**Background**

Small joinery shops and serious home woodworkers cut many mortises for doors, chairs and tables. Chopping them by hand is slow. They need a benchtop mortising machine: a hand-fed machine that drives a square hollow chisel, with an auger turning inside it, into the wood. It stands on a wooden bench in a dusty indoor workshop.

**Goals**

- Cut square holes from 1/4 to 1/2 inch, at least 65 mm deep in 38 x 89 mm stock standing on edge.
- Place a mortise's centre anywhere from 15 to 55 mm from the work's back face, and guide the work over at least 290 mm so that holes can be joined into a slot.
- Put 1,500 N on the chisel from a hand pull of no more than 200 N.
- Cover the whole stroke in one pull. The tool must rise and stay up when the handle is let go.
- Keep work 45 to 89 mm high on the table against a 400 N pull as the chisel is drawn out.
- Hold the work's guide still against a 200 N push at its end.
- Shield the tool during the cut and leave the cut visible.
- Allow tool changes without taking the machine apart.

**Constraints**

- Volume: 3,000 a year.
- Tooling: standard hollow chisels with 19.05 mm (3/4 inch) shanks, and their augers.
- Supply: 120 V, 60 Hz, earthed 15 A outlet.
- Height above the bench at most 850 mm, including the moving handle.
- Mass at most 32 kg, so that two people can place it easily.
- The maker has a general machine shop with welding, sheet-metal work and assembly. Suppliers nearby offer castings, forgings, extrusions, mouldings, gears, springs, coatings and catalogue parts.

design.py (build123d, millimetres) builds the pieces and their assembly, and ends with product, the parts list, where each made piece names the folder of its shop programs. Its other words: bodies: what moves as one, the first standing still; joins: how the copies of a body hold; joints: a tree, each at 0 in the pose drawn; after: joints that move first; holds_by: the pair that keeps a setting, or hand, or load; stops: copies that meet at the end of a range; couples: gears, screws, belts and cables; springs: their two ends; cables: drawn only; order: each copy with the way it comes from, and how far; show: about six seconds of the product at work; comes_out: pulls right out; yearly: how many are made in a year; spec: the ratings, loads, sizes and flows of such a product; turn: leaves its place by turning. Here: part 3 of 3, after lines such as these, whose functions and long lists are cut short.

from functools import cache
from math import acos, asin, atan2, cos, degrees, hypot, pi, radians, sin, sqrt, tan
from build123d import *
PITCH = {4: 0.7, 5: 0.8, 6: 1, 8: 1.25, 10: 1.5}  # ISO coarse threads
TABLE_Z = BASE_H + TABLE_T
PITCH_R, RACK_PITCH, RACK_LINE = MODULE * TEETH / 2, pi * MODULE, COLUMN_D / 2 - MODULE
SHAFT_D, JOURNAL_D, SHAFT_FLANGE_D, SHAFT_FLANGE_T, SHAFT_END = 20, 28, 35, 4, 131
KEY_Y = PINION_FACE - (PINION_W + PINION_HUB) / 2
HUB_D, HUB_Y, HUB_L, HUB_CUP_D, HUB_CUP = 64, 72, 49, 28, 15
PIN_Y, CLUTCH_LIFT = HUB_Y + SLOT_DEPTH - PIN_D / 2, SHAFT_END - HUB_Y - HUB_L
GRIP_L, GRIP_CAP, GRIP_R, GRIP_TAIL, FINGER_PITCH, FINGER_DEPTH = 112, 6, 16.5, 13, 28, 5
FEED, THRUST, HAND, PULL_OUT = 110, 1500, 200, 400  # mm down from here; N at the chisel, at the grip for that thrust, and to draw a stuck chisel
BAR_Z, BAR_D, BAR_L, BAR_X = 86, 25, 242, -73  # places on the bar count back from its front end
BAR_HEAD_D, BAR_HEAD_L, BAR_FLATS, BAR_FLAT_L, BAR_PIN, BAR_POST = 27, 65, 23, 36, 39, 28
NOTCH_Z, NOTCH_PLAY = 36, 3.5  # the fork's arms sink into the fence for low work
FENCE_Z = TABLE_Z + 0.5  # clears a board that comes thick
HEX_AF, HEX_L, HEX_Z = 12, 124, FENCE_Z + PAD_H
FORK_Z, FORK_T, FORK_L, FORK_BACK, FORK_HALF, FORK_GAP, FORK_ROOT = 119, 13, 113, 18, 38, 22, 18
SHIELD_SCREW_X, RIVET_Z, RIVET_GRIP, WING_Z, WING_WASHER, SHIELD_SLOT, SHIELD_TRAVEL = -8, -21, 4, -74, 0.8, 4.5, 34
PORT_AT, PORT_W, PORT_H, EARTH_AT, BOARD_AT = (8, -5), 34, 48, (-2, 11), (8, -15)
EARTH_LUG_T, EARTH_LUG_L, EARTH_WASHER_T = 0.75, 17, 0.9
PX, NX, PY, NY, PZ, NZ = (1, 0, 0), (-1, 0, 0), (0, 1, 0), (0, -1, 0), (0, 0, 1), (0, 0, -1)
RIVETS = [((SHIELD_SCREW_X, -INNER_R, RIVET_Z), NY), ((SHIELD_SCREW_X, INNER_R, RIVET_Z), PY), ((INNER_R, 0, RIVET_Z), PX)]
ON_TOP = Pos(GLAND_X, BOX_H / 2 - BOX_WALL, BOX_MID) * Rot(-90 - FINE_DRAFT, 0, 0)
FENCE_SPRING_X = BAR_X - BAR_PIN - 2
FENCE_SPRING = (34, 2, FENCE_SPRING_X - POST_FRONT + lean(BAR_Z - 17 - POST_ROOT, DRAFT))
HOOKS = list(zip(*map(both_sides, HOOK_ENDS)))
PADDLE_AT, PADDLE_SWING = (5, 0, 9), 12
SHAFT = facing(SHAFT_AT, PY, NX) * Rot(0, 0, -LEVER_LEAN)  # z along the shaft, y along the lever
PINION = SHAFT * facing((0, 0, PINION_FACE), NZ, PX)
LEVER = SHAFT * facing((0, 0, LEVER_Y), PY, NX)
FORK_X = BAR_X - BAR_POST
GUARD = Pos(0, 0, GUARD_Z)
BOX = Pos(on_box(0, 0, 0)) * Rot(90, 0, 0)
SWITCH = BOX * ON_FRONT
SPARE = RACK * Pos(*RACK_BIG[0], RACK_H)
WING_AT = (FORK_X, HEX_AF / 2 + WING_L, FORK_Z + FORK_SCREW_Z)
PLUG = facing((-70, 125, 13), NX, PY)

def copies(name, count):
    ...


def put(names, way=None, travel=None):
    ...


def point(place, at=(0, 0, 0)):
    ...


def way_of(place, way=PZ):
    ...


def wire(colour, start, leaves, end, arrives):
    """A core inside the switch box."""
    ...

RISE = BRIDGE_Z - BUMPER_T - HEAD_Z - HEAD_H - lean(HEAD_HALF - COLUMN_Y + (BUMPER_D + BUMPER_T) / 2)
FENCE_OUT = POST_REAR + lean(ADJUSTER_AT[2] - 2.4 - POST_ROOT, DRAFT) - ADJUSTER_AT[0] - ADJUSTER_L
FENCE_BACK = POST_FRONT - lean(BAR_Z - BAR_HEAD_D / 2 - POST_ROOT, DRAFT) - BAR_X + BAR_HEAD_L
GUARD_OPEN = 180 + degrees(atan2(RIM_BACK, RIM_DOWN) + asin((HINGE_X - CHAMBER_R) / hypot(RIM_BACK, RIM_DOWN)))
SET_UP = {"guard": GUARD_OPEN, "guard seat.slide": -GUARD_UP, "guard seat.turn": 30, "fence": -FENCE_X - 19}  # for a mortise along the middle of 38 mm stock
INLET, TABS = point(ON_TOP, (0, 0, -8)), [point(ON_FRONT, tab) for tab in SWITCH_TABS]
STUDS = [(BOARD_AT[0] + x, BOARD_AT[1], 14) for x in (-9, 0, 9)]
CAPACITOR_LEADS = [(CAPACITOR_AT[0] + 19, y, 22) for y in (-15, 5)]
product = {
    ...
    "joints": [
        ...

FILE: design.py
        {"name": "hold-down", "type": "slide", "on": "fence", "moves": "hold-down", "at": [FORK_X, 0, FORK_Z], "axis": PZ, "comes_out": True,
         "range": [FENCE_Z + NOTCH_Z - FORK_Z, HEX_Z + HEX_L - FORK_Z + 1], "after": {"hold-down lock": 180, "guard": GUARD_OPEN}, "holds_by": ["Wing screw-1", "Hold-down post-1"]},
        {"name": "hold-down lock", "type": "screw", "on": "hold-down", "moves": "wing screw", "at": WING_AT, "axis": PY, "pitch": PITCH[6], "range": [0, 180]},
    ],
    "couples": [{"follows": "feed", "drive": "lever", "ratio": radians(PITCH_R), "between": ["Rack column-1", "Pinion-1"]}],

    "stops": [
        {"joint": "feed", "at": -RISE, "between": ["Head-1", "Bumper ring-1"]},
        {"joint": "feed", "at": FEED, "between": ["Head-1", "Depth collar-1"]},
        {"joint": "feed", "at": FEED, "between": ["Head-1", "Stop pin-1"]},
        {"joint": "clutch.slide", "at": 0, "between": ["Lever hub-1", "Clutch pin-1"]},
        {"joint": "clutch.slide", "at": CLUTCH_LIFT, "between": ["Lever hub-1", "Shaft washer-2"]},
        {"joint": "guard", "at": 0, "between": ["Guard carrier-1", "Guard collar-1"]},
        {"joint": "guard", "at": GUARD_OPEN, "between": ["Outer shield-1", "Head-1"]},
        {"joint": "shield", "at": 0, "between": ["Outer shield-1", "Shield screw-1"]},
        {"joint": "shield", "at": SHIELD_TRAVEL, "between": ["Outer shield-1", "Shield screw-1"]},
        {"joint": "fence", "at": FENCE_BACK, "between": ["Fence bar-1", "Base-1"]},
        {"joint": "fence", "at": FENCE_OUT, "between": ["Fence adjuster-1", "Base-1"]},
    ],

    "springs": [
        {"copy": "Fence spring-1", "from": ["fence", [FENCE_SPRING_X, 0, BAR_Z]], "to": ["frame", [FENCE_SPRING_X - FENCE_SPRING[2], 0, BAR_Z]]},
        {"copy": "Clutch spring-1", "from": ["handle", point(SHAFT, (0, 0, HUB_Y + HUB_L - HUB_CUP))], "to": ["shaft", point(SHAFT, (0, 0, SHAFT_END))]},
        *[{"copy": name, "from": ["guard collar", point(GUARD, a)], "to": ["guard", point(GUARD, b)]} for name, (a, b) in zip(copies("Guard spring", 2), HOOKS)],
    ],

    "cables": [
        {"d": 7.8, "finish": "black rubber", "through": [
            ["head", point(BOX, INLET), way_of(BOX * ON_TOP)], ["head", point(BOX * ON_TOP, (0, 0, 21)), way_of(BOX * ON_TOP)], ["head", [-30, -82, 620], NX], ["head", [-82, -62, 555], NZ], ["head", [-74, -15, 452], (0, 1, -0.4)],
            ["head", [-62, 66, 440], (0.5, 0.5, -0.7)], ["head", [20, 74, 390], PX], ["head", [63, 78, 397], (0.2, 0, -1)], ["head", [38, 76, 365], (-0.5, 0, -1)],
            ["head", [24, 72, 290], NZ], ["head", [0, 70, 268], NX], ["head", [-22, 70, 292], PZ], ["head", [-70, 72, 330], NX], ["head", [-160, 74, 305], NZ],
            ["frame", [-160, 100, 120], NZ], ["frame", point(PLUG, (0, 0, 46)), PX]]},
        wire("black plastic", INLET, NY, TABS[2], PX), wire("white plastic", INLET, NY, TABS[3], PX),  # live and neutral to the switch
        wire("green plastic", INLET, NY, (EARTH_AT[0] + EARTH_LUG_L - 2, EARTH_AT[1], 2.2), NX),  # earth
        wire("black plastic", TABS[0], NX, STUDS[1], NZ), wire("white plastic", TABS[1], NX, STUDS[2], NZ),  # switch to the main winding
        wire("red plastic", CAPACITOR_LEADS[0], PX, STUDS[0], NZ), wire("red plastic", CAPACITOR_LEADS[1], PX, STUDS[1], NZ),  # capacitor to the auxiliary winding
    ],
    "order": [
        put("Base-1"),
        {"group": "guide column", "steps": [put("Guide column-1"), put("Stroke clip-1", PZ, 360), put("Stop pin-1", PY, 20)]}, put("@guide column", PZ, 90),
        {"group": "rack column", "steps": [put("Rack column-1"), put("Column pin-1", PY, 15)]}, put("@rack column", PZ, 90), put(copies("Column screw", 2), NZ, 45),
        put("Depth collar-1", PZ, 320), put("Knob bearing-1", PY, 20), put("Depth knob-1", PY, 45), put("Head-1", PZ, 200),
        {"put": ["Pinion-1"], "path": [[0, -KEY_Y, 0], [0, 0, -125]]},
        {"group": "shaft", "steps": [put("Pinion shaft-1"), put("Key-1", way_of(SHAFT, PX), 15), put("Clutch pin-1", way_of(SHAFT, PX), 50)]},
        put("@shaft", PY, 145), put("Set screw-1", way_of(PINION, PY), 70), put("Shaft washer-1", NY, 10), put("Shaft screw-1", NY, 25),
        put("Lever hub-1", PY, 65), put("Clutch spring-1", PY, 30), put("Shaft washer-2", PY, 10), put("Shaft screw-2", PY, 25),
        {"group": "lever", "steps": [put("Lever-1"), put("Grip-1", way_of(LEVER), GRIP_L)]}, put("@lever", way_of(LEVER), 25), put("Lever pin-1", PY, 45),
        put([*copies("Gas spring stud", 2), "Gas spring socket-1", "Gas spring tube-1", "Gas spring rod-1"], NY, 30),  # the studs are screwed in first, and the sockets snap on
        put("Bumper ring-1", PZ, 10), put("Bridge-1", PZ, 25), put(copies("Bridge washer", 2), PZ, 10), put(copies("Bridge bolt", 2), PZ, 35),
        {"group": "motor", "steps": [
            put(["Motor frame-1", "Motor end shield-1", "Motor cowl-1", "Motor shaft-1", "Motor terminal board-1"]), put(["Chuck body-1", "Chuck sleeve-1"], NZ, 30),
            put("Switch box-1", NY, 20), put(copies("Box washer", 4), NY, 45), put(copies("Box screw", 4), NY, 55),
            put("Earth lug-1", NY, 45), put("Earth lock washer-1", NY, 45), put("Earth screw-1", NY, 55), put("Capacitor-1", NY, 45), put("Capacitor screw-1", NY, 45),
            put("Cable gland-1", way_of(BOX * ON_TOP), 15), {"put": ["Gland locknut-1"], "path": [way_of(BOX * ON_TOP, (0, 0, -8)), [0, -40, 0]]},
            put(["Switch housing-1", "Switch paddle-1", "Switch key-1"], way_of(SWITCH), 35), put("Box lid-1", NY, 10), put(copies("Lid screw", 4), NY, 20)]},
        put("@motor", PZ, 95), put(copies("Motor screw", 4), NZ, 140), put("Plug-1", PY, 30),  # the cord is wired in before the lid goes on
        {"group": "chisel", "steps": [put("Chisel-1"), put("Auger-1", NZ, 205), put("Bushing-1", PZ, 120)]},
        {"put": ["@chisel"], "path": [[0, 0, -115], [100, 0, 0]]}, put("Chisel screw-1", NY, 25), put("Chuck cover-1", NY, 20), put("Chuck cover-2", PY, 20),
        {"group": "guard", "steps": [
            put("Guard carrier-1"), put("Inner shield-1", NZ, 20), *[put(f"Shield rivet-{k + 1}", way, 10) for k, (_, way) in enumerate(RIVETS)],
            put("Outer shield-1", NZ, 65), put("Shield screw-1", PY, 15), put("Shield screw-2", NY, 15),
            put("Shield washer-1", NY, 15), put("Shield washer-2", PY, 15), put("Wing nut-1", NY, 15), put("Wing nut-2", PY, 15),
            put("Guard collar-1", PZ, 20), put("Hinge screw-1", NY, 35), put("Hinge nut-1", PY, 15), put("Guard spring-1", NY, 20), put("Guard spring-2", PY, 20),
            put("Collar screw-1", NY, 20), put("Collar nut-1", PY, 10)]},
        {"put": ["@guard"], "path": [[0, 0, -110], [150, 0, 0]]},
        put("Table-1", PX, 170), put(copies("Table screw", 2), PZ, 30),
        {"group": "fence", "steps": [
            put("Fence-1"), put("Fence bar-1", PZ, 50), put("Fence screw-1", PX, 25), put("Spring seat pin-1", PY, 35), put("Fence spring-1", NX, 210)]},
        put("@fence", PX, 400), put("Stop collar-1", NX, 40), put("Collar set screw-1", PZ, 15), put("End plate-1", NX, 30), put("Set screw-2", NY, 15),
        put("Fence adjuster-1", NX, 75), put("Clamping lever-1", PZ, 25),
        {"group": "hold-down", "steps": [put("Hold-down post-1"), put("Hold-down-1", PZ, 85), put("Wing screw-1", PY, 20)]},
        {"put": ["@hold-down"], "path": [[0, 0, BAR_FLATS + 4], [0, -220, 0]]}, {"put": ["Set screw-3"], "path": [[0, 110, 0], [0, 0, 60]]},
        put("Tool rack-1", NX, 20), {"put": copies("Rack screw", 2), "path": [[-16, 0, 0], [0, 0, -35]]},
        {"group": "spare chuck", "steps": [put("Arbor-1"), put(["Chuck body-2", "Chuck sleeve-2"], way_of(SPARE), 30)]}, put("@spare chuck", way_of(SPARE), 130),
    ],
    "show": [
        {"move": {"fence lock": 45}, "seconds": 0.3},
        {"move": SET_UP, "seconds": 1.3},
        {"move": {"fence lock": 0, "switch": PADDLE_SWING}, "seconds": 0.4},
        {"move": {"lever": 120, "spindle": 2160}, "seconds": 2, "steady": True},
        {"move": {"lever": degrees(-RISE / PITCH_R), "spindle": 3600}, "seconds": 1.4, "steady": True},
        {"move": {"guard": 0, "switch": 0}, "seconds": 0.9},
    ],
    # It stands by itself, but is bolted to the bench through its two bench holes for work
    "spec": {"volts": 120, "watts": 250, "grams": 25000, "work": [{"drive": "lever", "by": "arm", "out": "feed", "travel": RISE + FEED, "newtons": THRUST}],
             "loads": [{"joint": "lever", "newtons": HAND}, {"on": "Table-1", "newtons": THRUST, "way": NZ, "at": [0, 0, TABLE_Z]},
                       {"on": "Hold-down-1", "newtons": PULL_OUT, "way": PZ, "at": [0, 0, FORK_Z]}]},
}
